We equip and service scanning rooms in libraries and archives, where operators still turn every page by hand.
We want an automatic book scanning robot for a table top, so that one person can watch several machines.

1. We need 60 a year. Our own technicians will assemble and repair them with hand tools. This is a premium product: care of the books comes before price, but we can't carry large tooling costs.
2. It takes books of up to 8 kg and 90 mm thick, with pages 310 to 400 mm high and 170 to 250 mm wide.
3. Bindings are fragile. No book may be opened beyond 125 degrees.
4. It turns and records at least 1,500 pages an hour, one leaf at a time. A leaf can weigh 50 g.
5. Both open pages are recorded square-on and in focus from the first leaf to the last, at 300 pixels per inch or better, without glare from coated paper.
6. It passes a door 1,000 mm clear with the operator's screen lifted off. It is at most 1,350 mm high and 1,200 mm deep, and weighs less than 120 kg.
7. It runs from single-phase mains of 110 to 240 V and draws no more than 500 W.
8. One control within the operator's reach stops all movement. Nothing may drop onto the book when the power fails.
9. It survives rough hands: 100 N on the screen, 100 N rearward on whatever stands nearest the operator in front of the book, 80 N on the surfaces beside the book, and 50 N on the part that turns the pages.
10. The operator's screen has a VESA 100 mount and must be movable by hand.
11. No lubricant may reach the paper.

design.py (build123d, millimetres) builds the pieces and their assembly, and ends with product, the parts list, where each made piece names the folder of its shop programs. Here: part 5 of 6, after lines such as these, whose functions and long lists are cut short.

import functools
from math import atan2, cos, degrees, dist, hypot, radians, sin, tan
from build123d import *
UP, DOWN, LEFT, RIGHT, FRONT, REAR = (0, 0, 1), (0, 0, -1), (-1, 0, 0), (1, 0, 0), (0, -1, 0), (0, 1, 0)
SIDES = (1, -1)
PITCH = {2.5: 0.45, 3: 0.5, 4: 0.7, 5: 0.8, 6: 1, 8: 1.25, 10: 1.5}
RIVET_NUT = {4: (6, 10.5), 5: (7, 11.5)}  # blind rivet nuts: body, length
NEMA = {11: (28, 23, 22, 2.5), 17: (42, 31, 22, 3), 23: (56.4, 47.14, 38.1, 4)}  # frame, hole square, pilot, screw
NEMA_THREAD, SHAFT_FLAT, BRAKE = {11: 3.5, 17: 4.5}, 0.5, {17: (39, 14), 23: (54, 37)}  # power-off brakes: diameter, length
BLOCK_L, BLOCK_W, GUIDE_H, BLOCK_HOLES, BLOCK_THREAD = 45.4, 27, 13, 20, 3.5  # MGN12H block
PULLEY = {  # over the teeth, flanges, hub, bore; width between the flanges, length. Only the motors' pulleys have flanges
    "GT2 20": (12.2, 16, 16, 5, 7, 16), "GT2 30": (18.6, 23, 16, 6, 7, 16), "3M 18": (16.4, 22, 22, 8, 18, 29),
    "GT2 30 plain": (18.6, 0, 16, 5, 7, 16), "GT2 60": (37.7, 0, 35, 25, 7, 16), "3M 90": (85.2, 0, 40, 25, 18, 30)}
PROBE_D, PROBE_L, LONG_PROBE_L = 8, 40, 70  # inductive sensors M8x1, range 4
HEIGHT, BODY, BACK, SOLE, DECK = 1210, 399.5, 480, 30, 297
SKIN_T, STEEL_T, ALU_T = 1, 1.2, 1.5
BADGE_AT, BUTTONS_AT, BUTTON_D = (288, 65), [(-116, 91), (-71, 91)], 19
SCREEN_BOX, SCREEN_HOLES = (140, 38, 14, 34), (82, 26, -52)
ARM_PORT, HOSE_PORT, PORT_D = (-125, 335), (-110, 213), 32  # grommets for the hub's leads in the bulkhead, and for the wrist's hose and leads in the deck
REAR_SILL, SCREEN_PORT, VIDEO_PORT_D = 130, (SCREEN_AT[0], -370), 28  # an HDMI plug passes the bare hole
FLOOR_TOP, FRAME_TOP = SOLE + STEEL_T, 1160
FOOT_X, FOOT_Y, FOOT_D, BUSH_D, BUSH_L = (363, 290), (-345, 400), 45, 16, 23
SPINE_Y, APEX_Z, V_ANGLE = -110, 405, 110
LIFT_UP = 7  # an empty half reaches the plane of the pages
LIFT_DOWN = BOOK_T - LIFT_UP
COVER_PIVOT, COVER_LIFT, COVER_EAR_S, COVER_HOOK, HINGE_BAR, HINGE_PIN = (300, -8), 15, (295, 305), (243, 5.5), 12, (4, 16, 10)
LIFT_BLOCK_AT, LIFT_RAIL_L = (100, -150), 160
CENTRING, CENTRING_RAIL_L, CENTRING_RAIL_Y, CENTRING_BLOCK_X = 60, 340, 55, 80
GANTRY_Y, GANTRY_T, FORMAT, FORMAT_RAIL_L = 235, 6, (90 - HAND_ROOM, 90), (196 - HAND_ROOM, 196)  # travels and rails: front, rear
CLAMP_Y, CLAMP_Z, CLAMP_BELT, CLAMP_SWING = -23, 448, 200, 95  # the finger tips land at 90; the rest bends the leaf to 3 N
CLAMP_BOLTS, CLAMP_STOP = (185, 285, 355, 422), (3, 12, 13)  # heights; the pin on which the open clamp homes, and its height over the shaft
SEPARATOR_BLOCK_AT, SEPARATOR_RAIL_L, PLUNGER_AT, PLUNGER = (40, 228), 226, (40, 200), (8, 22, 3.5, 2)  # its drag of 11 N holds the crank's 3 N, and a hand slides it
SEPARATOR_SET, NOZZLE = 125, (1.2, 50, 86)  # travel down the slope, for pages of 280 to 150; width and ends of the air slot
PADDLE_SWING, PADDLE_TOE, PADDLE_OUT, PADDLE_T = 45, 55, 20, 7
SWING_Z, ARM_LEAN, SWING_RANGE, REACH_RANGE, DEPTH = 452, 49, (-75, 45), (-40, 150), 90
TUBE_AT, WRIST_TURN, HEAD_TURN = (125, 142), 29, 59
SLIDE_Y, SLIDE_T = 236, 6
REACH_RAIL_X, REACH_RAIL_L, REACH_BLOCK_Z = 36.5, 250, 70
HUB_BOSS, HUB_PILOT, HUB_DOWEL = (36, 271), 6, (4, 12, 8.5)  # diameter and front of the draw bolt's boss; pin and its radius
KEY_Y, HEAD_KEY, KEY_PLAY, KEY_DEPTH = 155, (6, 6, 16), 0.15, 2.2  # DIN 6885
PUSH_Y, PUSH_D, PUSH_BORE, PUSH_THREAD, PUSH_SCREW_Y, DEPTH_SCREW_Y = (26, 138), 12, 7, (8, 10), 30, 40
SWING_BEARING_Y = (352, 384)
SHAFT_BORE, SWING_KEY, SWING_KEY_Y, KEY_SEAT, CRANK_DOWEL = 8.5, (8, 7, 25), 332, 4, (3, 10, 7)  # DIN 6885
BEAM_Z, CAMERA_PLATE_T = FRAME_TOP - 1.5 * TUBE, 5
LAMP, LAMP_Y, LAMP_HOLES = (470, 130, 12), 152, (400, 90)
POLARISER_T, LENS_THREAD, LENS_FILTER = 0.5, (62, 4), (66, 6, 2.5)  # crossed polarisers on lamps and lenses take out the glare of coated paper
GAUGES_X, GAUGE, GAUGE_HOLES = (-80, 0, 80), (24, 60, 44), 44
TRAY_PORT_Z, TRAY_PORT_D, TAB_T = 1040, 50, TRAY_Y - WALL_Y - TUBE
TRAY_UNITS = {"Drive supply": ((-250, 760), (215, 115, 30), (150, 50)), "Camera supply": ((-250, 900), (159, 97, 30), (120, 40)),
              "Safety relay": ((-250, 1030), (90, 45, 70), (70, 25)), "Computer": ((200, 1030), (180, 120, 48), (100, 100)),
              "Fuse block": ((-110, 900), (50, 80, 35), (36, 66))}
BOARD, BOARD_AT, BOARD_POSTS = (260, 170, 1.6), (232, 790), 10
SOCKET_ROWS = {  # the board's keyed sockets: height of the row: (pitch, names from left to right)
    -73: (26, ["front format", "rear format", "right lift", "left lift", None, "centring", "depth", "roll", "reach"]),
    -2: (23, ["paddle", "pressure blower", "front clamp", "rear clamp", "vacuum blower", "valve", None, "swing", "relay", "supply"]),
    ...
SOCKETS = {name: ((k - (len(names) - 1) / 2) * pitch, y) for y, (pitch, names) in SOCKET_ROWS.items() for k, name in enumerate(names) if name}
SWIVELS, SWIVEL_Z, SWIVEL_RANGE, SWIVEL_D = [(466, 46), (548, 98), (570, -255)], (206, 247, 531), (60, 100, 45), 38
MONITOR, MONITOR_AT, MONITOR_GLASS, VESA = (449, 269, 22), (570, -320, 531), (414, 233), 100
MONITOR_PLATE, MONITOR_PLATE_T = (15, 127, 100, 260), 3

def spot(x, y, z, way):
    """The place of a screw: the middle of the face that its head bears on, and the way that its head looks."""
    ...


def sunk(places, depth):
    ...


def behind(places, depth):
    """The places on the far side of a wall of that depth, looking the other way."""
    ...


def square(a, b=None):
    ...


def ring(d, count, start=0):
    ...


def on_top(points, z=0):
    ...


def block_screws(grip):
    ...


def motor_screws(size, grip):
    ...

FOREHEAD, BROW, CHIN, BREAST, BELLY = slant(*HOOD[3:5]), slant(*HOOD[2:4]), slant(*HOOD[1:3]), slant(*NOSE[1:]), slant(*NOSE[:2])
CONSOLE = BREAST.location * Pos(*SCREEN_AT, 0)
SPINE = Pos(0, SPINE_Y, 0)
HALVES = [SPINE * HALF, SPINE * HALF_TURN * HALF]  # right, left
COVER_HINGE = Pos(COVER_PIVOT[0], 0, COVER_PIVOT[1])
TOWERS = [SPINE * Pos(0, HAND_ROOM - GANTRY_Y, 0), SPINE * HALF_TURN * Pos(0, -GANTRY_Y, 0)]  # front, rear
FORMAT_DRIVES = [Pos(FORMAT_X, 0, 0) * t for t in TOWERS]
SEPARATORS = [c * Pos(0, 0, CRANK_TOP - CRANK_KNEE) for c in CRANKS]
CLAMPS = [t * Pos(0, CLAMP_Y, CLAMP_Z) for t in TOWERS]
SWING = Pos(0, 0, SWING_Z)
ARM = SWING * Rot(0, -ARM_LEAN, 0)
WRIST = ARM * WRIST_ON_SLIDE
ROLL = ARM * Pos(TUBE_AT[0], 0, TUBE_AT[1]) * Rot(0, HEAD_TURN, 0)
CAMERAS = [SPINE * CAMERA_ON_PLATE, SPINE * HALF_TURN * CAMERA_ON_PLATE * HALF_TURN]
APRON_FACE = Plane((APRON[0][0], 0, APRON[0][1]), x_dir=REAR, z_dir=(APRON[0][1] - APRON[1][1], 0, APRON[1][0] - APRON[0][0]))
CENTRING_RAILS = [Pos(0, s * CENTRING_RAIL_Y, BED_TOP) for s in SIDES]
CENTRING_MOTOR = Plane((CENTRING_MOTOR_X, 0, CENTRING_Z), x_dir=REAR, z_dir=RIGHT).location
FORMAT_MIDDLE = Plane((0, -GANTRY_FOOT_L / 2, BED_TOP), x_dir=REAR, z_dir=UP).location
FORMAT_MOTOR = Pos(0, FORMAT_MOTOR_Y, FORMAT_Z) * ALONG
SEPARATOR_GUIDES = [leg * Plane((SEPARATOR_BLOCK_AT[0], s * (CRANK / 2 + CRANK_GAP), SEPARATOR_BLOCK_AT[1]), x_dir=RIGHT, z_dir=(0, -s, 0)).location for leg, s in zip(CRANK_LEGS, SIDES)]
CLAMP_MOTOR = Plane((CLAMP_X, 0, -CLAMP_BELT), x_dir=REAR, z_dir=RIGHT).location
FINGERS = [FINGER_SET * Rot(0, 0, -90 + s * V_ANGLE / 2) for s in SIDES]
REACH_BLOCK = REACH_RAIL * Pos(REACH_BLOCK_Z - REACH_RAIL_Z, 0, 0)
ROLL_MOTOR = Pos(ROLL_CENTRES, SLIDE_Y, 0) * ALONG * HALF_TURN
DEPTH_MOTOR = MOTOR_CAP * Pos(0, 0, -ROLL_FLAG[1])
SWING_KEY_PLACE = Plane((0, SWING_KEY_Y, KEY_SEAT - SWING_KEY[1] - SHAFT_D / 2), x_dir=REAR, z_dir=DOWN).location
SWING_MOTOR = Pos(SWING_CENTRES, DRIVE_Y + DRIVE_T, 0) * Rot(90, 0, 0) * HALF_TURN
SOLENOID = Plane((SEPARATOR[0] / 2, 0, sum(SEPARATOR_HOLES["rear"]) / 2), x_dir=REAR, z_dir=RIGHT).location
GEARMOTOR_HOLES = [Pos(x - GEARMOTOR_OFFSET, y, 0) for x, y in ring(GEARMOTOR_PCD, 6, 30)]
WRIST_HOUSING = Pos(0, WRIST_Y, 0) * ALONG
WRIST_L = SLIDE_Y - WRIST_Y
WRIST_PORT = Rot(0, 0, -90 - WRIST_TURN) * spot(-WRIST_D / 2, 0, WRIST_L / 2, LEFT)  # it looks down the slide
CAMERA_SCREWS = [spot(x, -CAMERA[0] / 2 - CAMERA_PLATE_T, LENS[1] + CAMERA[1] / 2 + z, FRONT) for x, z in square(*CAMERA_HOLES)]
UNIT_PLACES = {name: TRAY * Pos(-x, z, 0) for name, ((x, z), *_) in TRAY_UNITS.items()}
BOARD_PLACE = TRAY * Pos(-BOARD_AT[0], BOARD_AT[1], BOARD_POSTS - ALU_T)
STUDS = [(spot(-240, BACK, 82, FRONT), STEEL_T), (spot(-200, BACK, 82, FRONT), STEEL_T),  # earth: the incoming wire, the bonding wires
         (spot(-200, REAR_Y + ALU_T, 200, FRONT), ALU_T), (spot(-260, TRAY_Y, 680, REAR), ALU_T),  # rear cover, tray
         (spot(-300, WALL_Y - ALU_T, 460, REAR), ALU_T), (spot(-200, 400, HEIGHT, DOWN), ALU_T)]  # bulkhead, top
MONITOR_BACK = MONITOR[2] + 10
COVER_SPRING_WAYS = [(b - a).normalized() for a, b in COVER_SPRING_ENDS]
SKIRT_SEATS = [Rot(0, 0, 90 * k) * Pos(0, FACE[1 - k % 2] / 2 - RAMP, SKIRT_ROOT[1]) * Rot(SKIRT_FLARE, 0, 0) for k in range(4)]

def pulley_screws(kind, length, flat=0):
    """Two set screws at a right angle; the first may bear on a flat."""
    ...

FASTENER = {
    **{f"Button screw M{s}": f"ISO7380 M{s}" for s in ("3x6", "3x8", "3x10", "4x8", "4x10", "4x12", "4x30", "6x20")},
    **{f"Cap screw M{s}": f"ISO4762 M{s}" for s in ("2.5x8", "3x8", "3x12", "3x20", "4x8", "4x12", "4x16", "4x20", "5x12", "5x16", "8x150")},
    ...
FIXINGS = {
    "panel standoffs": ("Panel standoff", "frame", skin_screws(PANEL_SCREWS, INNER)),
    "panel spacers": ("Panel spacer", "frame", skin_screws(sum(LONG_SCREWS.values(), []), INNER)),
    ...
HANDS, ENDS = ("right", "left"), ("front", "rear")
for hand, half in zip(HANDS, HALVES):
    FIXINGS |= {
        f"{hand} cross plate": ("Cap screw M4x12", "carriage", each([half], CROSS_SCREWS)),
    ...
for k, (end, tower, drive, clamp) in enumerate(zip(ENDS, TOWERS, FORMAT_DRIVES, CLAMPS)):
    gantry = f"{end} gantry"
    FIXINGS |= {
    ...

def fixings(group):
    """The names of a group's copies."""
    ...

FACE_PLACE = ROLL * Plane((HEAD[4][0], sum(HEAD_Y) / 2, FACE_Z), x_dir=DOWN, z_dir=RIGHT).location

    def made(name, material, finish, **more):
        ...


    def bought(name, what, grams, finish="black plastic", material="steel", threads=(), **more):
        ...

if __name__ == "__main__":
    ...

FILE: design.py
    def thread(place, d, depth, male=False, pitch=None):
        return {"male": male, "d": d, "pitch": pitch or PITCH[d], "from": point(place), "to": point(place * Pos(0, 0, -depth))}

    def tapped(where, d, depth):
        return [thread(p, d, depth) for p in where]

    def point(place, x=0, y=0, z=0):
        return [round(v, 3) for v in (place * Pos(x, y, z)).position]

    def aim(place, way=UP):
        return [round(v, 6) for v in (place * Pos(*way)).position - place.position]

    def every(piece, *numbers):
        return [f"{piece}-{k}" for k in numbers]

    STEEL, TUBE_STEEL, SHEET, ALLOY = "steel DC01", "mild steel S235", "aluminium 5052-H32", "aluminium 6061-T6"
    GREY, DARK, BLACK, MATT = "#555557 paint", "#3a3a3c paint", "#262628 paint", "#28282a plastic"
    GLOSS, CLEAR_SHEET, BRIGHT = "#29292c plastic", "clear", "stainless steel"
    nema = lambda size: tapped(motor_screws(size, 0), NEMA[size][3], NEMA_THREAD[size])
    hub_wall = lambda kind: (PULLEY[kind][2] - PULLEY[kind][3]) / 2
    wheel = lambda kind, d: tapped(pulley_screws(kind, hub_wall(kind)), d, hub_wall(kind))
    size_of = lambda name: [float(v) for v in name.split(" M")[1].split("x")]
    base = lambda holes: tapped(behind(on_top(holes), 0), 4, 8)
    guide = lambda length: f"linear guide MGN12H, rail {length} with steel end stops"
    RAILS = (("Centring", CENTRING_RAIL_L), ("Lift", LIFT_RAIL_L), ("Front format", FORMAT_RAIL_L[0]), ("Rear format", FORMAT_RAIL_L[1]), ("Separator", SEPARATOR_RAIL_L), ("Reach", REACH_RAIL_L))
    LIFT, REACH = "linear stepper actuator NEMA 17 24 V 1.5 A, through screw Tr8x2", "linear stepper actuator NEMA 17 24 V 1.5 A, through screw Tr8x8, with power-off brake 0.25 N m"
    CENTRING_UNIT = "stepper NEMA 23 24 V 2 A 1.2 N m with lead screw Tr12x3 and nut"
    FORMAT_UNIT = "stepper NEMA 17 24 V 1.5 A 0.4 N m with lead screw Tr8x2 and nut"
    DEPTH_UNIT = "stepper NEMA 11 24 V 0.7 A 0.06 N m with lead screw Tr5x2 and nut"
    SWING_UNIT = "closed-loop stepper NEMA 23 24 V 3 A 2 N m with driver, 1000-line encoder and power-off brake 1.3 N m"
    ROLL_UNIT, CLAMP_UNIT = "stepper motor NEMA 17 24 V 1.5 A 0.4 N m with power-off brake 0.25 N m", "DC motor 37D 24 V 0.8 A with 70:1 gearbox, 1 N m, 6 mm D-shaft and encoder"
    SOLENOID_UNIT, ARM_UNIT = "rotary solenoid 28 mm 24 V 28 W at 25% duty, 45 degrees, with return spring", "monitor wall arm with friction swivels, VESA 100, 15 kg"
    TOUCH_UNIT, MONITOR_UNIT = "touch screen 7 inch 800 x 480, 12 V 4 W", "monitor 19 inch 12 V 20 W"
    FLANGED_UNIT, PROBE_UNIT = "flanged ball bearing F685ZZ 5 x 11 x 5", "inductive sensor M8x1 x {}, range 4 mm, 24 V NPN"

    pieces = {}
    for names, material, finish in (
        (["Floor", "Side skin", "Nose", "Right nose cheek", "Left nose cheek", "Nose rim", "Deck", "Deck rim", "Partition"], STEEL, DARK),
        (["Upright", "Top rail", "Cross tube", "Foot tube", "Foot bush", "Bed stringer", "Bed brace", "Monitor plate", "Monitor post", "Tray tab"], TUBE_STEEL, DARK),
        (["Centring bracket", "Nut bracket", "Format bracket", "Balance crank"], TUBE_STEEL, "zinc steel"),
        (["Roll flag"], STEEL, "blackened steel"),
        (["Hood", "Right hood cheek", "Left hood cheek", "Top", "Rear cover", "Brake cap", "Bulkhead"], SHEET, DARK),
        (["Right panel", "Left panel", "Front rim", "Rear rim", "Window rim", "Clamp guard"], SHEET, GREY),
        (["Lamp tray", "Cradle plate", "Cradle apron", "Side strip", "Cover plate"], SHEET, BLACK),
        (["Electronics tray"], SHEET, "aluminium"),
        (["Bed", "Deck post", "Hinge bar", "Carriage plate", "Carrier", "Cross plate", "Cradle cheek", "Screw block", "Gantry foot", "Gantry plate", "Motor cheek", "Bearing cheek", "Clamp hub", "Camera plate",
          "Drive plate", "Swing housing", "Arm hub", "Slide plate", "Screw post", "Wrist housing", "Roll tube", "Roll spacer", "Motor cap", "Head sleeve", "Push tube"], ALLOY, MATT),
        (["Crank neck", "Crank leg"], "aluminium 6063-T6", DARK),
        (["Crank shoe"], ALLOY, DARK),
        (["Tie rod", "Swing shaft", "Swing spacer", "Crank pin", "Swing post", "Stop collar"], "stainless steel 303", BRIGHT),
        (["Leaf keeper"], "stainless steel 304", BRIGHT),
        (["Hood panel", "Chin panel", "Badge"], "acrylic", GLOSS),
        (["Window pane"], "acrylic", CLEAR_SHEET),
        (["Light lens"], "acrylic", "#22e0e6 plastic"),
        (["Finger"], "PC", CLEAR_SHEET),
        (["Console wedge", "Tower cover", "Finger block", "Front separator", "Rear separator", "Paddle", "Vacuum head", "Suction face"], "PA12", "#333335 plastic"),
        (["Cover pad"], "foam", "black rubber"),
        (["Balance spring", "Cover spring"], "spring steel", "steel"),
        (["Motion board"], "FR4", "green plastic"),
    ):
        for name in names:
            pieces |= made(name, material, finish)

    for unit in (
        made("Clamp leaf", "stainless spring steel 301", BRIGHT, flexible=True),
        made("End skirt", "PET", MATT, flexible=True),
        made("Side skirt", "PET", MATT, flexible=True),
        {name: {"bought": code, "finish": "blackened steel"} for name, code in FASTENER.items() if code.startswith(("ISO", "TAPPING"))},
        bought("Flange screw M3x10", "button head screw with flange ISO 7380-2 M3x10", 0.7, "blackened steel", threads=[thread(Location(), 3, 10, male=True)]),
        bought("Flange nut M4", "serrated flange nut DIN 6923 M4", 1.3, "zinc steel", threads=[thread(Pos(0, 0, 4.6), 4, 4.6)]),
        *(bought(name, f"cap screw M{d:g}x{length:g} with captive lock washer, DIN 6900", round(d * d * (length + 2 * d) / 160, 1), "blackened steel", threads=[thread(Location(), d, length - 1, male=True)])
          for name, code in FASTENER.items() if "SEMS" in code for d, length in [size_of(code)]),
        {name: {"bought": code} for name, code in {
            "Panel standoff": "STANDOFF M4x20", "Monitor standoff": "STANDOFF M6x23", "Board standoff": "STANDOFF M3x10", "Clinch nut M3": "CLINCH M3", "Clinch nut M4": "CLINCH M4",
            "Lock nut": "ISO4035 M10", "Earth stud": "STUD M4x10", "Earth nut": "ISO4032 M4", "Plunger nut": "ISO4035 M8", "Post pad": "FOOT 16x3",
            **{name: f"ISO2338 {d}x{length}" for name, (d, length, _) in (("Hinge pin", HINGE_PIN), ("Stop pin", CLAMP_STOP))},
            **{f"{where} bearing {race}": f"BEARING {size}" for where, size in (("Wrist", 6805), ("Swing", 6004)) for race in ("inner", "outer")}}.items()},
        *(bought(name, f"diamond locating pin {d} x {length}, shank m6, head g6", round(d * d * length / 180, 1), "steel") for name, (d, length, _) in (("Hub dowel", HUB_DOWEL), ("Crank dowel", CRANK_DOWEL))),
        bought("Clamp shaft", "ground precision shaft 5 g6 x 60", 9, "steel"),
        bought("Clamp bearing inner", FLANGED_UNIT, 0.8, "steel"), bought("Clamp bearing outer", FLANGED_UNIT, 1.4, "steel"),
        *(bought(f"Rivet nut M{d}", f"blind rivet nut M{d} with flush head", d / 2 - 0.5, "zinc steel", threads=[thread(Location(), d, length)]) for d, (_, length) in RIVET_NUT.items()),
        bought("Panel spacer", "self-clinching spacer, bore 4.2 x 20", 4, "zinc steel"),
        bought("Bumper", "polyurethane buffer sleeve 16 x 9.5 x 12", 2, "black rubber", "rubber"),
        bought("Toothed washer", "toothed lock washer DIN 6798 M4", 0.2, "zinc steel"),
        bought("Knurled screw", "knurled thumb screw DIN 464 M4x12", 9, "blackened steel", threads=[thread(Location(), 4, 12, male=True)]),
        *(bought(name, f"parallel key DIN 6885 A {w} x {h} x {length}", round(w * h * length / 140), "steel") for name, (w, h, length) in (("Swing key", SWING_KEY), ("Head key", HEAD_KEY))),
        bought("Spring plunger", "spring plunger M8 x 22 with acetal pin, screwed in until its spring presses with 45 N", 6, "blackened steel", threads=[thread(Pos(0, 0, -PLUNGER[3]), PLUNGER[0], PLUNGER[1], male=True)]),
        bought("Lead clip", "P-clip for a 7 mm cable, M5", 1, material="PA6"),
        bought("Levelling foot", "levelling foot M10 x 35, pad 45", 70, "black rubber", threads=[thread(Pos(0, 0, 52), 10, 33, male=True)]),
        bought("Touch screen", TOUCH_UNIT, 380, MATT, "ABS", tapped([spot(s * SCREEN_HOLES[0], y, 0, DOWN) for s in SIDES for y in SCREEN_HOLES[1:]], 3, 6.5)),
        bought("Touch glass", TOUCH_UNIT, 36, "#5a5c60 plastic", "glass"),
        *(bought(f"{job} button", f"push button switch 19 mm 24 V 3 A, {contact}", 18, BRIGHT, threads=[thread(Location(), BUTTON_D, 14, True, 1)])
          for job, contact in (("Stop", "latching, two break contacts"), ("Start", "momentary, one make contact"))),
        bought("Button nut", "thin panel nut M19x1", 3, BRIGHT, threads=[thread(Pos(0, 0, 3), BUTTON_D, 3, pitch=1)]),
        bought("LED strip", "LED strip cyan 24 V 3 W, self-adhesive", 20, "white plastic", "FR4"),
        *(bought(name, f"split rubber grommet for a hole of {hole} in a wall of {t:g}", round(hole / 7), "black rubber", "rubber") for name, hole, t in (
            ("Grommet", PORT_D, ALU_T), ("Deck grommet", PORT_D, STEEL_T), ("Monitor grommet", VIDEO_PORT_D, ALU_T), ("Wall grommet", VIDEO_PORT_D, MONITOR_PLATE_T + SKIN_T), ("Console grommet", VIDEO_PORT_D, STEEL_T), ("Tray grommet", TRAY_PORT_D, ALU_T))),
        bought("LED lamp", "LED panel lamp 470 x 130, 24 V 20 W", 650, "white plastic", "aluminium", base(square(*LAMP_HOLES))),
        bought("Lamp polariser", "linear polarising film 464 x 124, self-adhesive", 38, CLEAR_SHEET, "PET"),
        bought("Laser gauge", "laser distance sensor 24 V 1 W", 80, material="aluminium", threads=base(ring(GAUGE_HOLES, 2, 90))),
        bought("Height sensor", "infrared distance sensor 24 V 1 W", 60, material="ABS", threads=base(ring(GAUGE_HOLES, 2, 90))),
        bought("Camera", "area camera 71 megapixel 12 V 8 W with 40 mm lens", 950, material="aluminium",
               threads=[*tapped(sunk(CAMERA_SCREWS, CAMERA_PLATE_T), 4, 9), thread(spot(0, 0, 0, DOWN), *LENS_THREAD, pitch=0.75)]),
        bought("Lens polariser", "linear polarising filter M62x0.75 in a turning mount with lock", 28, CLEAR_SHEET, "glass", [thread(spot(0, 0, 0, DOWN), LENS_THREAD[0], LENS_FILTER[2], True, 0.75)]),
        *(bought(name, what, grams, finish, "aluminium", base(square(*TRAY_UNITS[name][2]))) for name, what, grams, finish in (
            ("Drive supply", "enclosed power supply 110-240 V to 24 V 400 W", 900, "aluminium"), ("Camera supply", "enclosed power supply 110-240 V to 12 V 150 W", 480, "aluminium"),
            ("Safety relay", "safety relay 24 V, contacts 16 A", 220, "yellow plastic"), ("Computer", "fanless industrial computer 12 V 45 W", 1100, "black plastic"),
            ("Fuse block", "blade fuse block 12 V with cover: 7.5 A for computer and screens, 2 A for each camera", 90, "black plastic"))),
        bought("Blower", "brushless blower 24 V 48 W 6 kPa with driver, on rubber feet", 480, material="ABS"),
        bought("Vacuum valve", "direct-acting solenoid valve 3/2 24 V 5 W, bore 8, with vacuum sensor", 220, "aluminium", "aluminium"),
        bought("Air filter", "inline vacuum filter for 12 mm hose", 110, "white plastic", "PP"),
        bought("Air manifold", "push-in manifold, 12 mm hose to two of 8 mm", 40, material="PBT-GF30"),
        bought("Fan", "fan 92 x 25, 24 V 2 W", 95, material="PBT-GF30"),
        bought("Mains inlet", "IEC C14 inlet 250 V 10 A with fuse T 8 A, two-pole switch and filter", 110, material="PA6 V0"),
        bought("Network socket", "panel socket RJ45", 25, material="PA6"),
        bought("Wall bracket", ARM_UNIT, 380, BLACK, "aluminium"),
        bought("Monitor link", ARM_UNIT, 330, BLACK, "aluminium"),
        bought("Monitor arm", ARM_UNIT, 1050, BLACK, "aluminium"),
        bought("VESA head", ARM_UNIT, 280, BLACK, "aluminium"),
        bought("Monitor", MONITOR_UNIT, 2900, "#4a4a4c plastic", "ABS", tapped(behind(on_top(square(VESA)), MONITOR_BACK), 4, 8)),
        bought("Monitor glass", MONITOR_UNIT, 240, "#1d2550 plastic", "glass"),
        *(bought(f"{axis} rail", guide(length), round(0.65 * length), "steel") for axis, length in RAILS),
        *(bought(f"{axis} block", guide(length), 54, "steel", threads=tapped(block_screws(0), 3, BLOCK_THREAD)) for axis, length in RAILS),
        bought("Centring motor", CENTRING_UNIT, 520), bought("Centring screw", CENTRING_UNIT, 300, BRIGHT),
        bought("Centring nut", CENTRING_UNIT, 45, "brass", "bronze", tapped(on_top(ring(25, 2)), 4, 6)),
        bought("Format motor", FORMAT_UNIT, 220, threads=nema(17)), bought("Format screw", FORMAT_UNIT, 110, BRIGHT),
        bought("Format nut", FORMAT_UNIT, 12, "brass", "bronze", tapped(on_top(ring(16, 2)), 3, 3.5)),
        bought("Depth motor", DEPTH_UNIT, 90, threads=nema(11)), bought("Depth screw", DEPTH_UNIT, 55, BRIGHT), bought("Depth nut", DEPTH_UNIT, 4, "brass", "bronze", [thread(spot(0, 0, 4, DOWN), *PUSH_THREAD, True, 1)]),
        bought("Lift motor", LIFT, 280, threads=nema(17)), bought("Lift screw", LIFT, 55, BRIGHT),
        bought("Reach motor", REACH, 390, threads=nema(17)), bought("Reach screw", REACH, 120, BRIGHT),
        bought("Swing motor", SWING_UNIT, 1620), bought("Swing rotor", SWING_UNIT, 300, BRIGHT),
        bought("Roll motor", ROLL_UNIT, 330, threads=nema(17)), bought("Roll rotor", ROLL_UNIT, 60, BRIGHT),
        bought("Clamp motor", CLAMP_UNIT, 195, "steel", threads=tapped(GEARMOTOR_HOLES, 3, 5)), bought("Clamp motor shaft", CLAMP_UNIT, 15, BRIGHT),
        bought("Solenoid", SOLENOID_UNIT, 50), bought("Solenoid rotor", SOLENOID_UNIT, 10, BRIGHT),
        bought("Clamp pulley", "timing pulley GT2 30 teeth without flanges, bore 5", 9, "aluminium", "aluminium", wheel("GT2 30 plain", 3)),
        bought("Clamp pinion", "timing pulley GT2 30 teeth, bore 6", 10, "aluminium", "aluminium", wheel("GT2 30", 3)),
        bought("Roll pinion", "timing pulley GT2 20 teeth, bore 5", 6, "aluminium", "aluminium", wheel("GT2 20", 3)),
        bought("Roll wheel", "timing pulley GT2 60 teeth without flanges, bore 25", 26, MATT, "aluminium", wheel("GT2 60", 4)),
        bought("Swing pinion", "timing pulley 3MGT 18 teeth, bore 8", 18, "aluminium", "aluminium", wheel("3M 18", 4)),
        bought("Swing wheel", "timing pulley 3MGT 90 teeth without flanges, bore 25 with keyway", 300, "aluminium", "aluminium", wheel("3M 90", 6)),
        bought("Clamp belt", "timing belt GT2 460 x 6", 5, "black rubber", "rubber"),
        bought("Roll belt", "timing belt GT2 180 x 6", 2, "black rubber", "rubber"),
        bought("Swing belt", "timing belt 3MGT 375 x 15", 14, "black rubber", "rubber"),
        bought("Lip seal", "lip seal 25 x 32 x 4 NBR", 2, "black rubber", "rubber NBR"),
        bought("Sleeve bush", "polymer plain bush 25 x 28 x 15", 3, "grey plastic", "acetal (POM)"),
        bought("Hose barb", "hose barb M12x1.5 for 10 mm hose, thread coated with sealant", 12, "blackened steel", "brass", [thread(Location(), 12, 8, True, 1.5)]),
        bought("Leaf sensor", "laser edge sensor 24 V 1 W that finds the edge of the book's block", 20, material="ABS"),
        bought("Leaf counter", "laser edge sensor 24 V 1 W that counts the lifted leaves", 15, material="ABS"),
        bought("Sensor nut", "thin lock nut M8x1", 3, "steel", threads=[thread(Pos(0, 0, 4), PROBE_D, 4, pitch=1)]),
        *(bought(name, PROBE_UNIT.format(length), round(0.3 * length), "steel", threads=[thread(Location(), PROBE_D, length, True, 1)]) for name, length in (("Home sensor", PROBE_L), ("Swing sensor", LONG_PROBE_L))),
    ):
        pieces |= unit

    bodies = {
        "frame": [],
        "hub": ["Swing shaft-1", "Swing key-1", "Hub dowel-1", *every("Crank dowel", 1, 2), *every("Swing bearing inner", 1, 2), *every("Swing spacer", 1, 2), "Swing wheel-1", "Balance crank-1", "Crank pin-1", "Arm hub-1", "Reach motor-1", "Reach block-1", "Home sensor-6"],
        "swing rotor": ["Swing rotor-1", "Swing pinion-1"],
        "slide": ["Slide plate-1", "Reach rail-1", "Reach screw-1", "Screw post-1", "Stop collar-1", "Wrist housing-1", *every("Wrist bearing outer", 1, 2), *every("Lip seal", 1, 2), "Hose barb-1", "Roll motor-1", "Roll belt-1", "Home sensor-7"],
        "roll rotor": ["Roll rotor-1", "Roll pinion-1"],
        "roll tube": ["Roll tube-1", *every("Wrist bearing inner", 1, 2), "Roll spacer-1", "Roll wheel-1", "Motor cap-1", "Roll flag-1", "Depth motor-1"],
        "depth rotor": ["Depth screw-1"],
        "head": ["Vacuum head-1", "Head sleeve-1", "Head key-1", *every("Sleeve bush", 1, 2), "Push tube-1", "Depth nut-1", "Suction face-1", *every("End skirt", 1, 2), *every("Side skirt", 1, 2)],
        "carriage": ["Carriage plate-1", *every("Centring block", 1, 2, 3, 4), "Centring nut-1", "Nut bracket-1", *every("Carrier", 1, 2), *every("Cross plate", 1, 2), *every("Lift motor", 1, 2),
                     *every("Lift rail", 1, 2, 3, 4), *every("Home sensor", 4, 5)],
        "centring rotor": ["Centring screw-1"],
        "paddle": ["Solenoid rotor-1", "Paddle-1"],
        "monitor link": ["Monitor link-1"], "monitor arm": ["Monitor arm-1"], "monitor": ["VESA head-1", "Monitor-1", "Monitor glass-1"],
    }
    for k, hand, end in zip((1, 2), HANDS, ENDS):
        one, two = (lambda *names: [f"{n}-{k}" for n in names]), (lambda *names: [c for n in names for c in every(n, 2 * k - 1, 2 * k)])
        bodies[f"{hand} half"] = one("Lift screw", "Screw block", "Cradle plate", "Cradle apron", "Cover pad", "Hinge bar") + two("Lift block", "Cradle cheek", "Side strip", "Tie rod", "Hinge pin", "Cover spring")
        bodies[f"{hand} cover"] = one("Cover plate")
        bodies[f"{end} gantry"] = one("Format nut", "Gantry foot", "Gantry plate", "Motor cheek", "Bearing cheek", "Stop pin", "Clamp motor", "Clamp belt", "Separator rail") + every(f"{end.title()} format block", 1, 2) + two("Clamp bearing outer")
        bodies[f"{end} crank"] = one("Crank leg", "Crank neck", "Crank shoe", "Spring plunger") + two("Separator block") + [f"{end.title()} separator-1", ("Leaf sensor-1", "Solenoid-1")[k - 1]]
        bodies[f"{end} format rotor"] = one("Format screw")
        bodies[f"{end} clamp"] = one("Clamp shaft", "Clamp hub", "Clamp leaf", "Leaf keeper", "Finger block", "Clamp pulley") + two("Clamp bearing inner", "Finger")
        bodies[f"{end} clamp rotor"] = one("Clamp motor shaft", "Clamp pinion")
    bodies["front gantry"] += ["Tower cover-1", "Clamp guard-1"]
    bodies["rear crank"] += ["Leaf counter-1"]
    for group, (_, body, _) in FIXINGS.items():
        bodies[body] += fixings(group)
    bodies["frame"].insert(0, "Floor-1")

    def joint(name, kind, on, moves, place, way, reach=None, **more):
        return {"name": name, "type": kind, "on": on, "moves": moves, "at": point(place), "axis": aim(place, way), **({"range": list(reach)} if reach else {}), **more}

    def drive(name, by, rated, peak, speed, brake=False):
        return {"joint": name, "by": by, "rated": rated, "peak": peak, "speed": speed, "brake": brake}

    def lead_screw(axis, rotor_joint, screw_copy, nut, lead):
        return {"follows": rotor_joint, "drive": axis, "ratio": -360 / lead, "between": [screw_copy, nut], "unit": True}

    joints = [
        joint("swing", "hinge", "frame", "hub", SWING * Pos(0, SWING_BEARING_Y[0], 0), FRONT, SWING_RANGE),
        joint("swing rotor", "hinge", "frame", "swing rotor", SWING * SWING_MOTOR, UP),
        joint("reach", "slide", "hub", "slide", ARM * REACH_BLOCK, RIGHT, REACH_RANGE),
        joint("roll", "hinge", "slide", "roll tube", ROLL * Pos(0, SLIDE_Y - WRIST_L / 2, 0), FRONT, (-90, 90)),
        joint("roll rotor", "hinge", "slide", "roll rotor", WRIST * ROLL_MOTOR, DOWN),
        joint("depth", "slide", "roll tube", "head", ROLL * Pos(0, KEY_Y, 0), FRONT, (0, DEPTH)),
        joint("depth rotor", "hinge", "roll tube", "depth rotor", ROLL * DEPTH_MOTOR, UP),
        joint("centring", "slide", "frame", "carriage", SPINE * CENTRING_RAILS[0], RIGHT, (-CENTRING, CENTRING), after={"reach": REACH_RANGE[1]}),
        joint("centring rotor", "hinge", "frame", "centring rotor", SPINE * CENTRING_MOTOR, UP),
        *(joint(f"{hand} lift", "slide", "carriage", f"{hand} half", half * Pos(LIFT_BLOCK_AT[0], 0, LIFT_BLOCK_AT[1]), UP, (-LIFT_DOWN, LIFT_UP)) for hand, half in zip(HANDS, HALVES)),
        *(joint(f"{hand} cover", "hinge", f"{hand} half", f"{hand} cover", half * COVER_HINGE, REAR, (0, COVER_LIFT), after={"reach": REACH_RANGE[1]}) for hand, half in zip(HANDS, HALVES)),
        *(j for end, tower, unit, clamp, travel in zip(ENDS, TOWERS, FORMAT_DRIVES, CLAMPS, FORMAT) for j in (
            joint(f"{end} format", "slide", "frame", f"{end} gantry", tower * FORMAT_MIDDLE, RIGHT, (0, travel)),
            joint(f"{end} format rotor", "hinge", "frame", f"{end} format rotor", unit * FORMAT_MOTOR, UP),
            joint(f"{end} clamp", "hinge", f"{end} gantry", f"{end} clamp", clamp, LEFT, (0, CLAMP_SWING)),
            joint(f"{end} clamp rotor", "hinge", f"{end} gantry", f"{end} clamp rotor", clamp * CLAMP_MOTOR, DOWN))),
        *(joint(f"{end} separator", "slide", f"{end} gantry", f"{end} crank", guide, RIGHT, (0, SEPARATOR_SET), holds_by=[f"Spring plunger-{k}", f"Gantry plate-{k}"])
          for k, end, guide in zip((1, 2), ENDS, SEPARATOR_GUIDES)),
        joint("paddle", "hinge", "rear crank", "paddle", SEPARATORS[1] * SOLENOID, DOWN, (0, PADDLE_SWING)),
        *(joint(f"monitor swivel {k + 1}", "hinge", on, moves, Pos(*SWIVELS[k], SWIVEL_Z[k]), UP, (0, SWIVEL_RANGE[k]), holds_by=pair, lifts_off=k == 0) for k, (on, moves, pair) in enumerate((
            ("frame", "monitor link", ["Wall bracket-1", "Monitor link-1"]), ("monitor link", "monitor arm", ["Monitor link-1", "Monitor arm-1"]), ("monitor arm", "monitor", ["Monitor arm-1", "VESA head-1"])))),
    ]
    stops = [
        *({"joint": j["name"], "at": end, "between": j["holds_by"]} for j in joints if "monitor" in j["name"] for end in j["range"]),
        *({"joint": name, "at": at, "between": [moving, still]} for k, hand, end in zip((1, 2), HANDS, ENDS) for name, at, moving, still in (
            (f"{hand} cover", 0, f"Cover plate-{k}", f"Cover pad-{k}"), (f"{hand} cover", COVER_LIFT, f"Cover plate-{k}", f"Cradle plate-{k}"),
            (f"{end} separator", 0, f"Separator block-{2 * k - 1}", f"Separator rail-{k}"), (f"{end} separator", SEPARATOR_SET, f"Separator block-{2 * k}", f"Separator rail-{k}"),
            (f"{end} clamp", 0, f"Clamp hub-{k}", f"Stop pin-{k}"))),
    ]
    couples = [
        {"follows": "swing rotor", "drive": "swing", "between": ["Swing pinion-1", "Swing wheel-1"], "belt": "Swing belt-1"},
        {"follows": "roll rotor", "drive": "roll", "between": ["Roll pinion-1", "Roll wheel-1"], "belt": "Roll belt-1"},
        lead_screw("depth", "depth rotor", "Depth screw-1", "Depth nut-1", 2),
        lead_screw("centring", "centring rotor", "Centring screw-1", "Centring nut-1", 3),
        *(lead_screw(f"{end} format", f"{end} format rotor", f"Format screw-{k}", f"Format nut-{k}", 2) for k, end in enumerate(ENDS, 1)),
        *({"follows": f"{end} clamp rotor", "drive": f"{end} clamp", "between": [f"Clamp pinion-{k}", f"Clamp pulley-{k}"], "belt": f"Clamp belt-{k}"} for k, end in enumerate(ENDS, 1)),
    ]
    drives = [
        drive("swing", ["Swing motor-1", "Swing rotor-1"], 8, 9.5, 120, brake=True),  # 2 N m through 5:1; the three brakes keep the head off the book when the power is cut
        drive("reach", ["Reach motor-1", "Reach screw-1"], 40, 150, 150, brake=True),  # 150 N when it creeps, 40 N at full speed; the brake holds 190 N
        drive("roll", ["Roll motor-1", "Roll rotor-1"], 0.5, 0.9, 240, brake=True),  # 0.4 N m through 3:1, set down to what the belt bears
        drive("depth", ["Depth motor-1", "Depth screw-1"], 25, 50, 30),
        drive("centring", ["Centring motor-1", "Centring screw-1"], 80, 140, 10),  # centring and formats run at low current, so that they stall on a hand
        *(drive(f"{hand} lift", [f"Lift motor-{k}", f"Lift screw-{k}"], 150, 200, 10) for k, hand in enumerate(HANDS, 1)),
        *(drive(f"{end} format", [f"Format motor-{k}", f"Format screw-{k}"], 80, 140, 20) for k, end in enumerate(ENDS, 1)),
        *(drive(f"{end} clamp", [f"Clamp motor-{k}", f"Clamp motor shaft-{k}"], 0.6, 0.85, 200) for k, end in enumerate(ENDS, 1)),  # the leaf takes 0.3 N m
        drive("paddle", ["Solenoid-1", "Solenoid rotor-1"], 0.1, 0.12, 300),
    ]

    def joined(how, one, *others):
        return [[other, one, how] for other in others]

    def on_side(k, group):
        """The copies of a group on the right (1) or on the left (2)."""
        half = len(fixings(group)) // 2
        return fixings(group)[(k - 1) * half:k * half]

    joins = [
        # The frame is MIG welded, and its skins are stitched to the tubes.
        *joined("weld", "Floor-1", *every("Side skin", 1, 2), *every("Foot tube", 1, 2), *every("Upright", 1, 2, 3, 4), "Partition-1"),
        *joined("weld", "Bed brace-1", "Foot tube-1", "Bed stringer-2"),
        *(j for k in (1, 2) for j in (
            *joined("weld", f"Side skin-{k}", *every("Upright", k, k + 2), f"Top rail-{k}", *every("Cross tube", 1, 2, 5)),
            *joined("weld", f"Upright-{k}", f"Top rail-{k}", *every("Cross tube", 3, 4), *every("Tray tab", 2 * k - 1, 2 * k)),
            *joined("crimp", f"Upright-{k}", *on_side(k, "bulkhead nuts")),
            *joined("crimp", f"Upright-{k + 2}", *on_side(k, "rear nuts")),
            *joined("press", f"Swing post-{k + 1}", f"Bumper-{k}"),
            *joined("weld", f"Foot tube-{k}", *every("Foot bush", 2 * k - 1, 2 * k)),
            *joined("weld", f"Upright-{k}", "Partition-1"),
            *joined("weld", f"Cross tube-{k}", f"Bed stringer-{k}"),
            *joined("weld", ("Right panel-1", "Left panel-1")[k - 1], f"Front rim-{k}", f"Rear rim-{k}", f"Window rim-{k}"),  # TIG, ground flush
            *joined("weld", f"Crank leg-{k}", f"Crank neck-{k}", f"Crank shoe-{k}"),
            *joined("weld", f"Cradle plate-{k}", f"Cradle apron-{k}"),
            *joined("glue", f"Side skin-{k}", f"Window pane-{k}"),  # elastic glazing tape
            *joined("glue", f"Cradle plate-{k}", f"Cover pad-{k}"),
            *joined("glue", f"Finger block-{k}", *every("Finger", 2 * k - 1, 2 * k)),  # clear acrylic adhesive
            *joined("glue", f"Deck post-{k}", f"Post pad-{k}"),
            *joined("glue", f"LED lamp-{k}", f"Lamp polariser-{k}"),
            *joined("press", f"Hinge bar-{k}", *every("Hinge pin", 2 * k - 1, 2 * k)),
            *joined("glue", f"Crank neck-{k}", ("Front separator-1", "Rear separator-1")[k - 1]),
            *joined("press", f"Side skin-{k}", *on_side(k, "panel standoffs"), *on_side(k, "panel spacers")),
            *joined("press", f"Cradle plate-{k}", *fixings(f"{HANDS[k - 1]} plate nuts")),
            *joined("press", f"Motor cheek-{k}", f"Clamp bearing outer-{2 * k - 1}"),
            *joined("press", f"Bearing cheek-{k}", f"Clamp bearing outer-{2 * k}", f"Stop pin-{k}"),
            *joined("glue", f"Clamp shaft-{k}", *every("Clamp bearing inner", 2 * k - 1, 2 * k)))),  # a sliding fit with retaining compound
        *joined("weld", "Side skin-1", "Monitor plate-1"),
        *joined("weld", "Monitor post-1", "Monitor plate-1", "Floor-1", "Cross tube-1"),
        *joined("weld", "Nose-1", "Nose rim-1"), *joined("weld", "Deck-1", "Deck rim-1"), *joined("weld", "Rear cover-1", "Brake cap-1"),
        *([nut, f"Bed stringer-{k}", "crimp"] for k, nut in enumerate(fixings("stringer nuts"), 1)),
        *([nut, f"Cross tube-{k}", "crimp"] for group, tubes in (("bed", (1, 2, 1, 2)), ("drive", (3, 4, 3, 4)), ("clip", (3, 4)), ("beam", (5, 5, 5, 5))) for nut, k in zip(fixings(f"{group} nuts"), tubes)),
        *(j for k, hand in enumerate(HANDS, 1) for cover in ("hood", "nose") for j in (
            *joined("weld", f"{cover.title()}-1", f"{hand.title()} {cover} cheek-1"), *joined("press", f"{hand.title()} {cover} cheek-1", *on_side(k, f"{cover} nuts")))),
        *joined("press", "Monitor plate-1", *fixings("monitor standoffs")),
        *joined("press", "Floor-1", *fixings("floor nuts"), *fixings("inlet nuts"), *every("Earth stud", 1, 2)),
        *joined("press", "Rear cover-1", "Earth stud-3"), *joined("press", "Bulkhead-1", "Earth stud-5"), *joined("press", "Top-1", "Earth stud-6"),
        *joined("press", "Centring bracket-1", *fixings("motor nuts")),
        *(j for name, copy in (("top", "Top-1"), ("deck", "Deck-1"), ("deck rear", "Deck-1"), ("lamp tray", "Lamp tray-1")) for j in joined("press", copy, *fixings(f"{name} nuts"))),
        *joined("press", "Electronics tray-1", *fixings("board standoffs"), "Earth stud-4"),
        *joined("glue", "Hood-1", "Hood panel-1", "Chin panel-1"),
        *joined("glue", "Nose-1", "Badge-1"),
        *joined("glue", "Floor-1", "Light lens-1", "LED strip-1"),
        *([grommet, wall, "snap"] for grommet, wall in (("Grommet-1", "Bulkhead-1"), ("Deck grommet-1", "Deck-1"), ("Monitor grommet-1", "Right panel-1"), ("Wall grommet-1", "Side skin-1"), ("Console grommet-1", "Nose-1"), ("Tray grommet-1", "Electronics tray-1"))),
        *joined("press", "Swing housing-1", *every("Swing bearing outer", 1, 2)),
        *joined("press", "Swing shaft-1", *every("Swing bearing inner", 1, 2), "Swing key-1", "Hub dowel-1"),
        *joined("press", "Balance crank-1", *every("Crank dowel", 1, 2)),
        *joined("press", "Wrist housing-1", *every("Wrist bearing outer", 1, 2), *every("Lip seal", 1, 2)),
        *joined("press", "Roll tube-1", "Wrist bearing inner-1"),
        *joined("glue", "Roll tube-1", "Wrist bearing inner-2"),  # a sliding fit with retaining compound
        *joined("press", "Head sleeve-1", *every("Sleeve bush", 1, 2), "Head key-1"),
        *joined("glue", "Solenoid rotor-1", "Paddle-1"),
        *joined("glue", "Vacuum head-1", "Head sleeve-1", "Suction face-1"),
        *joined("glue", "Suction face-1", *every("End skirt", 1, 2), *every("Side skirt", 1, 2)),
    ]

    def put(way, travel, *names):
        return [{"put": list(names), "from": list(way), "travel": travel}]

    def first(*names):
        return [{"put": list(names)}]

    def wound(name):  # an endless belt, slipped over the plain wheel while its motor is slid in; the motor is then drawn back and screwed down
        return [{"put": [name], "in_place": "wound"}]

    def fit(*groups, travel=None, way=UP):
        """Steps for groups of fasteners: those that come from one side go in together."""
        steps = []
        for group in groups:
            piece, _, where = FIXINGS[group]
            sides = {}
            for name, place in zip(fixings(group), where):
                sides.setdefault(tuple(aim(place, way)), []).append(name)
            length = float(FASTENER[piece].split("x")[1]) + 2 if piece in FASTENER else 12
            steps += [s for side, names in sides.items() for s in put(side, travel or length, *names)]
        return steps

    def past(steps, shift, *blocks):
        """These steps, with the guide blocks slid out of the way."""
        return [step | {"aside": {block: shift for block in blocks}} for step in steps]

    def aside(name, *steps):
        return [{"group": name, "steps": sum(steps, [])}]

    def earth(k):
        out = aim(STUDS[k - 1][0])
        return put(out, 15, f"Toothed washer-{k}") + put(out, 15, f"Earth nut-{k}")

    def half_steps(k, hand, half):
        up, rear, outward = aim(half), aim(half, REAR), aim(half, RIGHT)
        front, pair = [-v for v in rear], (2 * k - 1, 2 * k)
        return [
            *aside(f"{hand} lift drive", first(f"Cross plate-{k}"), put(aim(half, DOWN), 120, f"Lift motor-{k}", f"Lift screw-{k}"), fit(f"{hand} lift motor"), put(aim(half, DOWN), 30, f"Home sensor-{k + 3}"), fit(f"{hand} lift sensor", travel=PROBE_L)),
            *put(up, 260, f"@{hand} lift drive"), *fit(f"{hand} cross plate"),
            *(s for n, way in zip(pair, (rear, front)) for s in put(way, 20, f"Lift rail-{n}", f"Lift block-{n}")), *past(fit(f"{hand} lift rails"), aim(half, (0, 0, -20)), *every("Lift block", *pair)),
            *(s for n, way in zip(pair, (rear, front)) for s in put(way, 20, f"Cradle cheek-{n}")), *fit(f"{hand} cheeks"),
            *aside(f"{hand} tie", first(f"Tie rod-{pair[1]}"), put(front, 80, f"Screw block-{k}")),
            *put(up, 150, f"Tie rod-{pair[0]}"), *put(up, 110, f"@{hand} tie"), *fit(f"{hand} ties", f"{hand} screw block"),
            *aside(f"{hand} table", first(f"Cradle plate-{k}"), put(aim(half * APRON_FACE.location), 30, f"Cradle apron-{k}"), fit(f"{hand} plate nuts"), put(outward, 30, f"Hinge bar-{k}"), fit(f"{hand} hinge"),
                   put(up, 20, f"Cover pad-{k}"), [put(outward, 80, f"Cover plate-{k}")[0] | {"turn": {"at": point(half * COVER_HINGE), "axis": rear, "angle": COVER_LIFT - 1}}],
                   *(put(way, 20, f"Hinge pin-{n}") for n, way in zip(pair, (rear, front)))),
            *put(up, 130, f"@{hand} table"), *put(aim(half, COVER_SPRING_WAYS[0]), 20, *every("Cover spring", *pair)),
            *(s for n, way in zip(pair, (rear, front)) for s in put(way, 20, f"Side strip-{n}")), *fit(f"{hand} plate", f"{hand} knobs"),
        ]

    def gantry_steps(k, end, tower):
        out, right, left, (a, b) = aim(tower, FRONT), aim(tower, RIGHT), aim(tower, LEFT), (2 * k - 1, 2 * k)
        head = ("Front separator-1", "Rear separator-1")[k - 1]
        fingers = [s for n, f, side in zip((a, b), FINGERS, SIDES) for s in put(aim(tower * f, (0, side, 0)), 15, f"Finger-{n}")]
        blocks, runners = every(f"{end.title()} format block", 1, 2), every("Separator block", a, b)
        return [
            *put(UP, 30, f"{end.title()} format rail-1", *blocks), *fit(f"{end} rail"), *past(fit(f"{end} rail end"), aim(tower, (0, FORMAT[k - 1], 0)), *blocks), *put(UP, 20, f"Gantry foot-{k}"), *fit(f"{end} foot"),
            *aside(f"{end} crank", first(f"Crank leg-{k}"), put(UP, 30, f"Crank neck-{k}"), put(out, 30, f"Crank shoe-{k}"), put(UP, 30, head),
                   *((put(LEFT, 20, "Leaf sensor-1"), fit("leaf sensor")) if k == 1 else
                     (put(LEFT, 20, "Solenoid-1", "Solenoid rotor-1"), put(LEFT, 20, "Leaf counter-1"), fit("solenoid", "leaf counter"), put(LEFT, 15, "Paddle-1")))),
            *aside(f"{end} butterfly", first(f"Clamp leaf-{k}"), put(aim(tower, REAR), 15, f"Finger block-{k}"), fit(f"{end} finger block"), fingers, put(out, 15, f"Clamp hub-{k}"),
                   put(aim(tower, REAR), 15, f"Leaf keeper-{k}"), fit(f"{end} leaf")),
            *aside(f"{end} tower", first(f"Gantry plate-{k}"), put(out, 20, f"Motor cheek-{k}", f"Bearing cheek-{k}"), fit(f"{end} clamp cheeks"), put(left, 15, f"Stop pin-{k}"),
                   put(right, 15, f"Clamp bearing inner-{a}", f"Clamp bearing outer-{a}"), put(left, 15, f"Clamp bearing inner-{b}", f"Clamp bearing outer-{b}"),
                   put(UP, 40, f"@{end} butterfly"), put(right, 70, f"Clamp shaft-{k}"), put(left, 90, f"Clamp motor-{k}", f"Clamp motor shaft-{k}"),
                   put(right, 25, f"Clamp pulley-{k}", f"Clamp pinion-{k}"), fit(f"{end} clamp shaft", f"{end} clamp pinion"), wound(f"Clamp belt-{k}"), fit(f"{end} clamp motor"),
                   put(out, 20, f"Separator rail-{k}", *runners), past(fit(f"{end} separator rail"), aim(SEPARATOR_GUIDES[k - 1], (72, 0, 0)), *runners),
                   put(out, 20, f"@{end} crank"), fit(f"{end} shoe"), put(out, 30, f"Spring plunger-{k}"), fit(f"{end} plunger")),
            *put(UP, 80, f"@{end} tower"), *fit(f"{end} gussets"),
            *aside(f"{end} format drive", first(f"Format bracket-{k}"), put(out, 35, f"Home sensor-{k + 1}"), fit(f"{end} format sensor", travel=PROBE_L), put(out, 130, f"Format motor-{k}", f"Format screw-{k}", f"Format nut-{k}"), fit(f"{end} format motor")),
            *put(out, 110, f"@{end} format drive"), *fit(f"{end} bracket", travel=320), *fit(f"{end} format nut"),
        ]

    FLANKS = list(zip((1, 2), HANDS, (RIGHT, LEFT), (LEFT, RIGHT)))
    along_rod = aim(ARM)
    order = sum((
        # The frame
        first("Floor-1"), fit("floor nuts", "inlet nuts"), put(REAR, 15, *every("Earth stud", 1, 2)),
        *(aside(f"foot tube {k}", first(f"Foot tube-{k}"), put(UP, 30, *every("Foot bush", 2 * k - 1, 2 * k))) + put(UP, 150, f"@foot tube {k}") for k in (1, 2)),
        put(UP, 150, *every("Upright", 1, 2, 3, 4)), put(FRONT, 30, "Partition-1"),
        *(aside(f"{hand} skin", first(f"Side skin-{k}"), put(back, 25, *on_side(k, "panel standoffs"), *on_side(k, "panel spacers"))) + put(out, 30, f"@{hand} skin") for k, hand, out, back in FLANKS),
        put(FRONT, 600, *every("Cross tube", 1, 5)), put(UP, 1200, "Cross tube-2"), put(UP, 900, *every("Cross tube", 3, 4)), put(UP, 100, *every("Top rail", 1, 2)),
        put(UP, 100, "Bed brace-1"), put(UP, 30, *every("Bed stringer", 1, 2)), put(REAR, 30, *every("Tray tab", 1, 2, 3, 4)),
        aside("monitor plate", first("Monitor plate-1"), fit("monitor standoffs", travel=25, way=DOWN)), put(LEFT, 40, "@monitor plate"), put(UP, 300, "Monitor post-1"),
        fit("bed nuts", "stringer nuts", "drive nuts", "clip nuts", "beam nuts", "bulkhead nuts", "rear nuts"), put(LEFT, 15, "Wall grommet-1"),
        put(DOWN, 30, *every("Lock nut", 1, 2, 3, 4)), put(DOWN, 40, *every("Levelling foot", 1, 2, 3, 4)),
        # Air and mains in the base
        put(UP, 150, *every("Blower", 1, 2), "Vacuum valve-1", "Air filter-1", "Air manifold-1"), fit("air units", travel=150), put(REAR, 30, *every("Fan", 1, 2)), fit("fans"),
        put(REAR, 50, "Mains inlet-1", "Network socket-1"), fit("inlet"), earth(1), earth(2), put(REAR, 20, *every("Lead clip", 1, 2)), fit("clips"), put(FRONT, 20, "Light lens-1"), put(UP, 50, "LED strip-1"),
        aside("bulkhead", first("Bulkhead-1"), put(FRONT, 10, "Grommet-1"), put(FRONT, 15, "Earth stud-5"), earth(5)), put(FRONT, 850, "@bulkhead"), fit("bulkhead"),
        # The cradle and the gantries, built on their bed
        aside("cradle", first("Bed-1"), put(UP, 20, *every("Deck post", 1, 2)), fit("deck posts"), put(UP, 10, *every("Post pad", 1, 2)),
              put(UP, 30, "Centring rail-1", *every("Centring block", 1, 2)), put(UP, 30, "Centring rail-2", *every("Centring block", 3, 4)), fit("centring rails"),
              put(UP, 30, "Carriage plate-1"), fit("carriage plate"), put(UP, 30, "Nut bracket-1"), fit("nut bracket"),
              aside("centring bracket", first("Centring bracket-1"), fit("motor nuts")), put(UP, 30, "@centring bracket"), fit("centring bracket"),
              put(LEFT, 160, "Centring motor-1", "Centring screw-1", "Centring nut-1"), fit("centring motor", "centring nut"), put(LEFT, 20, "Home sensor-1"), fit("centring sensor", travel=PROBE_L),
              put(REAR, 20, "Carrier-1"), put(FRONT, 20, "Carrier-2"), fit("carriers"),
              *(half_steps(k, hand, half) for k, hand, half in zip((1, 2), HANDS, HALVES)), *(gantry_steps(k, end, tower) for k, end, tower in zip((1, 2), ENDS, TOWERS)),
              put(FRONT, 40, "Clamp guard-1"), fit("guard"), put(UP, 290, "Tower cover-1"), fit("tower cover")),
        [{"put": ["@cradle"], "path": [[0, 0, 45], [0, -780, 0]]}], fit("bed"),
        aside("deck", first("Deck-1"), put(DOWN, 25, "Deck rim-1"), fit("deck nuts", "deck rear nuts"), put(UP, 10, "Deck grommet-1")),
        [{"put": ["@deck"], "path": [[0, -4, 0], [0, 0, 360], [0, -820, 0]]}], fit("deck", "deck rear"),
        # The swing drive
        aside("swing shaft", first("Swing shaft-1"), put(aim(ARM * SWING_KEY_PLACE), 10, "Swing key-1"), put(FRONT, 10, "Hub dowel-1"), put(REAR, 70, "Swing bearing inner-1", "Swing bearing outer-1"), put(REAR, 60, "Swing spacer-1")),
        aside("swing spindle", first("Swing housing-1"), put(FRONT, 70, "@swing shaft"), put(REAR, 40, "Swing bearing inner-2", "Swing bearing outer-2"), put(REAR, 25, "Swing spacer-2")),
        aside("swing motor", first("Swing motor-1", "Swing rotor-1"), put(FRONT, 35, "Swing pinion-1"), fit("swing pinion")),
        aside("swing drive", first("Drive plate-1"), put(REAR, 20, *every("Swing post", 1, 2, 3)), fit("swing posts"), put(REAR, 80, "@swing spindle"), fit("swing housing"), put(REAR, 40, "@swing motor"),
              put(FRONT, 65, "Swing wheel-1"), fit("swing wheel"), wound("Swing belt-1"), fit("swing motor", "swing motor nuts"), put(REAR, 70, "Swing sensor-1"), fit("swing sensor", travel=LONG_PROBE_L), put(REAR, 30, *every("Bumper", 1, 2))),
        put(REAR, 200, "@swing drive"), fit("drive plate"),
        # The arm
        aside("roll spindle", first("Roll tube-1"), put(REAR, 85, "Wrist bearing inner-1", "Wrist bearing outer-1")),
        aside("wrist", first("Wrist housing-1"), put(FRONT, 20, "Lip seal-1"), put(REAR, 20, "Lip seal-2"), put(aim(WRIST * WRIST_HOUSING * WRIST_PORT), 15, "Hose barb-1"),
              put(FRONT, 90, "@roll spindle"), put(REAR, 45, "Wrist bearing inner-2", "Wrist bearing outer-2")),
        aside("push rod", first("Depth motor-1", "Depth screw-1"), put(FRONT, 240, "Roll flag-1"), put(FRONT, 240, "Motor cap-1"), fit("depth motor"),
              put(FRONT, 110, "Depth nut-1"), put(FRONT, 115, "Push tube-1")),
        aside("hub", first("Arm hub-1"), put(FRONT, 45, "Home sensor-6"), fit("reach sensor", travel=PROBE_L)),
        aside("sleeve", first("Head sleeve-1"), put(FRONT, 35, "Sleeve bush-1"), put(REAR, 20, "Sleeve bush-2")),

        aside("head", first("Vacuum head-1"), put(REAR, 40, "@sleeve"), put(aim(FACE_PLACE), 15, "Suction face-1"),
              *(put(aim(FACE_PLACE * seat), 10, f"{('End', 'Side')[k % 2]} skirt-{k // 2 + 1}") for k, seat in enumerate(SKIRT_SEATS))),
        aside("arm", first("Slide plate-1"), put(REAR, 20, "Reach rail-1", "Reach block-1"), fit("reach rail"), put(FRONT, 50, "@wrist"), fit("wrist housing"), put(REAR, 20, "Home sensor-7"), fit("roll sensor", travel=PROBE_L),
              put(FRONT, 40, "Roll motor-1", "Roll rotor-1"), put(REAR, 40, "Roll spacer-1"), put(REAR, 30, "Roll wheel-1", "Roll pinion-1"), fit("roll wheel", "roll pinion"), wound("Roll belt-1"), fit("roll motor"),
              put(REAR, 250, "@push rod"), fit("motor cap"), put(FRONT, 160, "@head"), put(aim(ROLL), 10, "Head key-1"), fit("push tube"),
              put(REAR, 70, "@hub"), fit("reach block"), [{"put": ["Reach motor-1"], "path": [aim(ARM, (0, 0, -3)), aim(ARM, (-60, 0, 0))]}], fit("reach motor"), put(along_rod, 240, "Reach screw-1"),
              put(along_rod, 140, "Stop collar-1"), put(along_rod, 60, "Screw post-1"), fit("screw post", "reach screw", "stop collar")),
        [{"put": ["@arm"], "path": [[0, -13, 0], [0, 0, 230], [0, -820, 0]]}],
        aside("balance crank", first("Balance crank-1"), put(REAR, 12, *every("Crank dowel", 1, 2)), put(REAR, 20, "Crank pin-1"), fit("crank pin")),
        put(REAR, 80, "@balance crank"), fit("draw bolt"), put(REAR, 60, "Balance spring-1"),
        # Optics and electrics
        *(aside(f"{hand} camera", first(f"Camera plate-{k}"), put(FRONT, 20, f"Camera-{k}"), fit(f"{hand} camera"), put(aim(CAMERAS[k - 1], DOWN), 10, f"Lens polariser-{k}")) + put(FRONT, 400, f"@{hand} camera") for k, hand in enumerate(HANDS, 1)), fit("camera plates"),
        aside("lamp tray", first("Lamp tray-1"), fit("lamp tray nuts"), put(DOWN, 20, *every("LED lamp", 1, 2)), fit("lamps"), put(DOWN, 10, *every("Lamp polariser", 1, 2)),
              put(UP, 40, "Laser gauge-1", *every("Height sensor", 1, 2)), fit("gauges")),
        put(FRONT, 800, "@lamp tray"), fit("lamp tray"),
        aside("electronics", first("Electronics tray-1"), fit("board standoffs", way=DOWN), put(FRONT, 15, "Earth stud-4"), earth(4), put(REAR, 15, "Tray grommet-1"),
              put(REAR, 50, "Motion board-1", *(f"{name}-1" for name in TRAY_UNITS)), fit("board", "tray units")),
        put(REAR, 200, "@electronics"), fit("tray"),
        # The covers
        aside("hood", first("Hood-1"), put(RIGHT, 40, "Right hood cheek-1"), put(LEFT, 40, "Left hood cheek-1"), fit("hood nuts"), put(FRONT, 20, "Hood panel-1"), put(aim(CHIN.location), 20, "Chin panel-1")), put(FRONT, 200, "@hood"), fit("hood"),
        aside("top", first("Top-1"), fit("top nuts"), put(UP, 15, "Earth stud-6"), earth(6)), put(UP, 80, "@top"),
        aside("console", first("Console wedge-1"), put(aim(CONSOLE), 30, "Touch screen-1", "Touch glass-1"), fit("screen top")),
        aside("nose", first("Nose-1"), put(RIGHT, 40, "Right nose cheek-1"), put(LEFT, 40, "Left nose cheek-1"), put(DOWN, 25, "Nose rim-1"), fit("nose nuts"), put(DOWN, 15, "Console grommet-1"), put(aim(CONSOLE), 20, "Badge-1"), put(aim(CONSOLE), 80, "@console"), fit("screen foot", "wedge"),
              put(aim(CONSOLE), 40, "Stop button-1", "Start button-1"), put(aim(CONSOLE, DOWN), 35, *every("Button nut", 1, 2))),
        put(FRONT, 300, "@nose"),
        *(put(out, 30, f"Window pane-{k}") + aside(f"{hand} panel", first(f"{hand.title()} panel-1"), put(back, 20, f"Front rim-{k}"), put(back, 20, f"Rear rim-{k}"), put(back, 20, f"Window rim-{k}"))
          + put(out, 40, f"@{hand} panel") for k, hand, out, back in FLANKS), fit("panels", "top", "nose"), put(RIGHT, 15, "Monitor grommet-1"),
        put(RIGHT, 60, "Wall bracket-1"), fit("wall bracket"), put(UP, 40, "Monitor link-1", "Monitor arm-1", "VESA head-1"), put(FRONT, 200, "Monitor-1", "Monitor glass-1"), fit("monitor"),
        aside("rear cover", first("Rear cover-1"), put(REAR, 20, "Brake cap-1"), put(REAR, 15, "Earth stud-3"), earth(3)), put(REAR, 45, "@rear cover"), fit("rear cover"),
    ), [])

    def cable(d, *route, finish="black rubber"):
        """A lead along these corners, bent at three and a half diameters. A name says which body the next corners are tied to.
        Those after SLACK hang free; those after loop(body) hang free too, and are drawn as swaying with that body."""
        body, corners = "frame", []
        for item in route:
            if isinstance(item, str):
                body = item
            else:
                corners.append((body, Vector(*item)))
        ways = [(b - a).normalized() for (_, a), (_, b) in zip(corners, corners[1:])]
        through = [(*corners[0], ways[0])]
        for (body, at), a, b in zip(corners[1:], ways, ways[1:]):
            back = 3.5 * d * tan(radians(a.get_angle(b)) / 2)
            if body.startswith(loop("")):
                through.append((body.removeprefix(loop("")), at, (a + b).normalized()))
            elif body != SLACK:
                through += [(body, at - a * back, a), (body, at + b * back, b)] if back > 0.5 else [(body, at, a)]
        through.append((*corners[-1], ways[-1]))
        return {"d": d, "finish": finish, "through": [[body, [round(v, 2) for v in at], [round(v, 4) for v in way]] for body, at, way in through]}

    def loop(body):
        return f"{SLACK} {body}"

    def on(place, *corners):
        return [point(place, *c) for c in corners]

    def motor_socket(size, length):
        return 0, -NEMA[size][0] / 2 - 6, 5 - length

    def socket(name):
        """Out of a socket of the board, to the depth at which its row's leads run."""
        x, y = SOCKETS[name]
        return on(BOARD_PLACE, (x, y, BOARD[2] + 7), (x, y, 35 + 12 * sorted(SOCKET_ROWS).index(y)))

    def terminal(unit, x, y, depth):
        """Out of a terminal on a unit of the tray, to that depth."""
        start = point(UNIT_PLACES[unit], x, y, TRAY_UNITS[unit][1][2])
        return [start, (start[0], depth, start[2])]

    def lane_x(lane):
        return 6.5 * lane

    def to_floor(start, lane, y):
        """Down the rear compartment and forward along the floor, under the partition, to y."""
        x, depth, _ = start[-1]
        return [*start, (x, depth, 330), (lane_x(lane), 368, 130), (lane_x(lane), 368, FLOOR_TOP + 4), (lane_x(lane), y, FLOOR_TOP + 4)]

    def to_nose(start, lane):
        """On over the front foot tube."""
        return [*to_floor(start, lane, FOOT_Y[0] + 70), (lane_x(lane), FOOT_Y[0] + 20, 62)]

    def to_arm(name, across, up):
        """Down the rear compartment and through the grommet beside the swing axis."""
        x, depth, _ = socket(name)[-1]
        aside = [(x, depth, 660), (x := x + 16, depth, 560)] if name == "reach" else []  # past the swing motor
        return [*socket(name), *aside, (x, depth, ARM_PORT[1] + up), (ARM_PORT[0] + across, depth, ARM_PORT[1] + up)]

    def wrist_loop(x, y):
        """Up through the deck and on to the slide, in one free loop of 510 for hose and leads together. At the arm's furthest it spans 450."""
        start = (HOSE_PORT[0] + x, HOSE_PORT[1] + y)
        return [(*start, 215), (*start, DECK + 20), loop("frame"), (*start, DECK + 50), loop("hub"), point(ARM, -15 - x, start[1], -25), SLACK, point(ARM, 20, start[1], -160), point(ARM, TUBE_AT[0] + x, start[1], -160),
                loop("slide"), point(ARM, TUBE_AT[0] + x, start[1], -70), "slide"]

    def wrist_lead(d, name, lane, x, y, *end):
        return cable(d, *to_floor(socket(name), lane, HOSE_PORT[1] + y), (lane_x(lane), HOSE_PORT[1] + y, 120), (HOSE_PORT[0] + x, HOSE_PORT[1] + y, 160), *wrist_loop(x, y), *end)

    def to_hood(start, across, up):
        """Through the hole in the tray."""
        x, depth, _ = start[-1]
        return [*start, (x, depth, 962), (across, depth, 962), (across, depth, 1040 + up), (across, 270, 1040 + up)]

    def lift_lead(d, name, lane, half, side, y, end):
        rise = point(half, *end[0])
        return cable(d, *to_floor(socket(name), lane, SPINE_Y + y), (side * 160, SPINE_Y + y, FLOOR_TOP + 8), loop("frame"), (side * 280, rise[1], FLOOR_TOP + 20), loop("carriage"), (rise[0] + side * 25, rise[1], 100), "carriage", *on(half, *end))
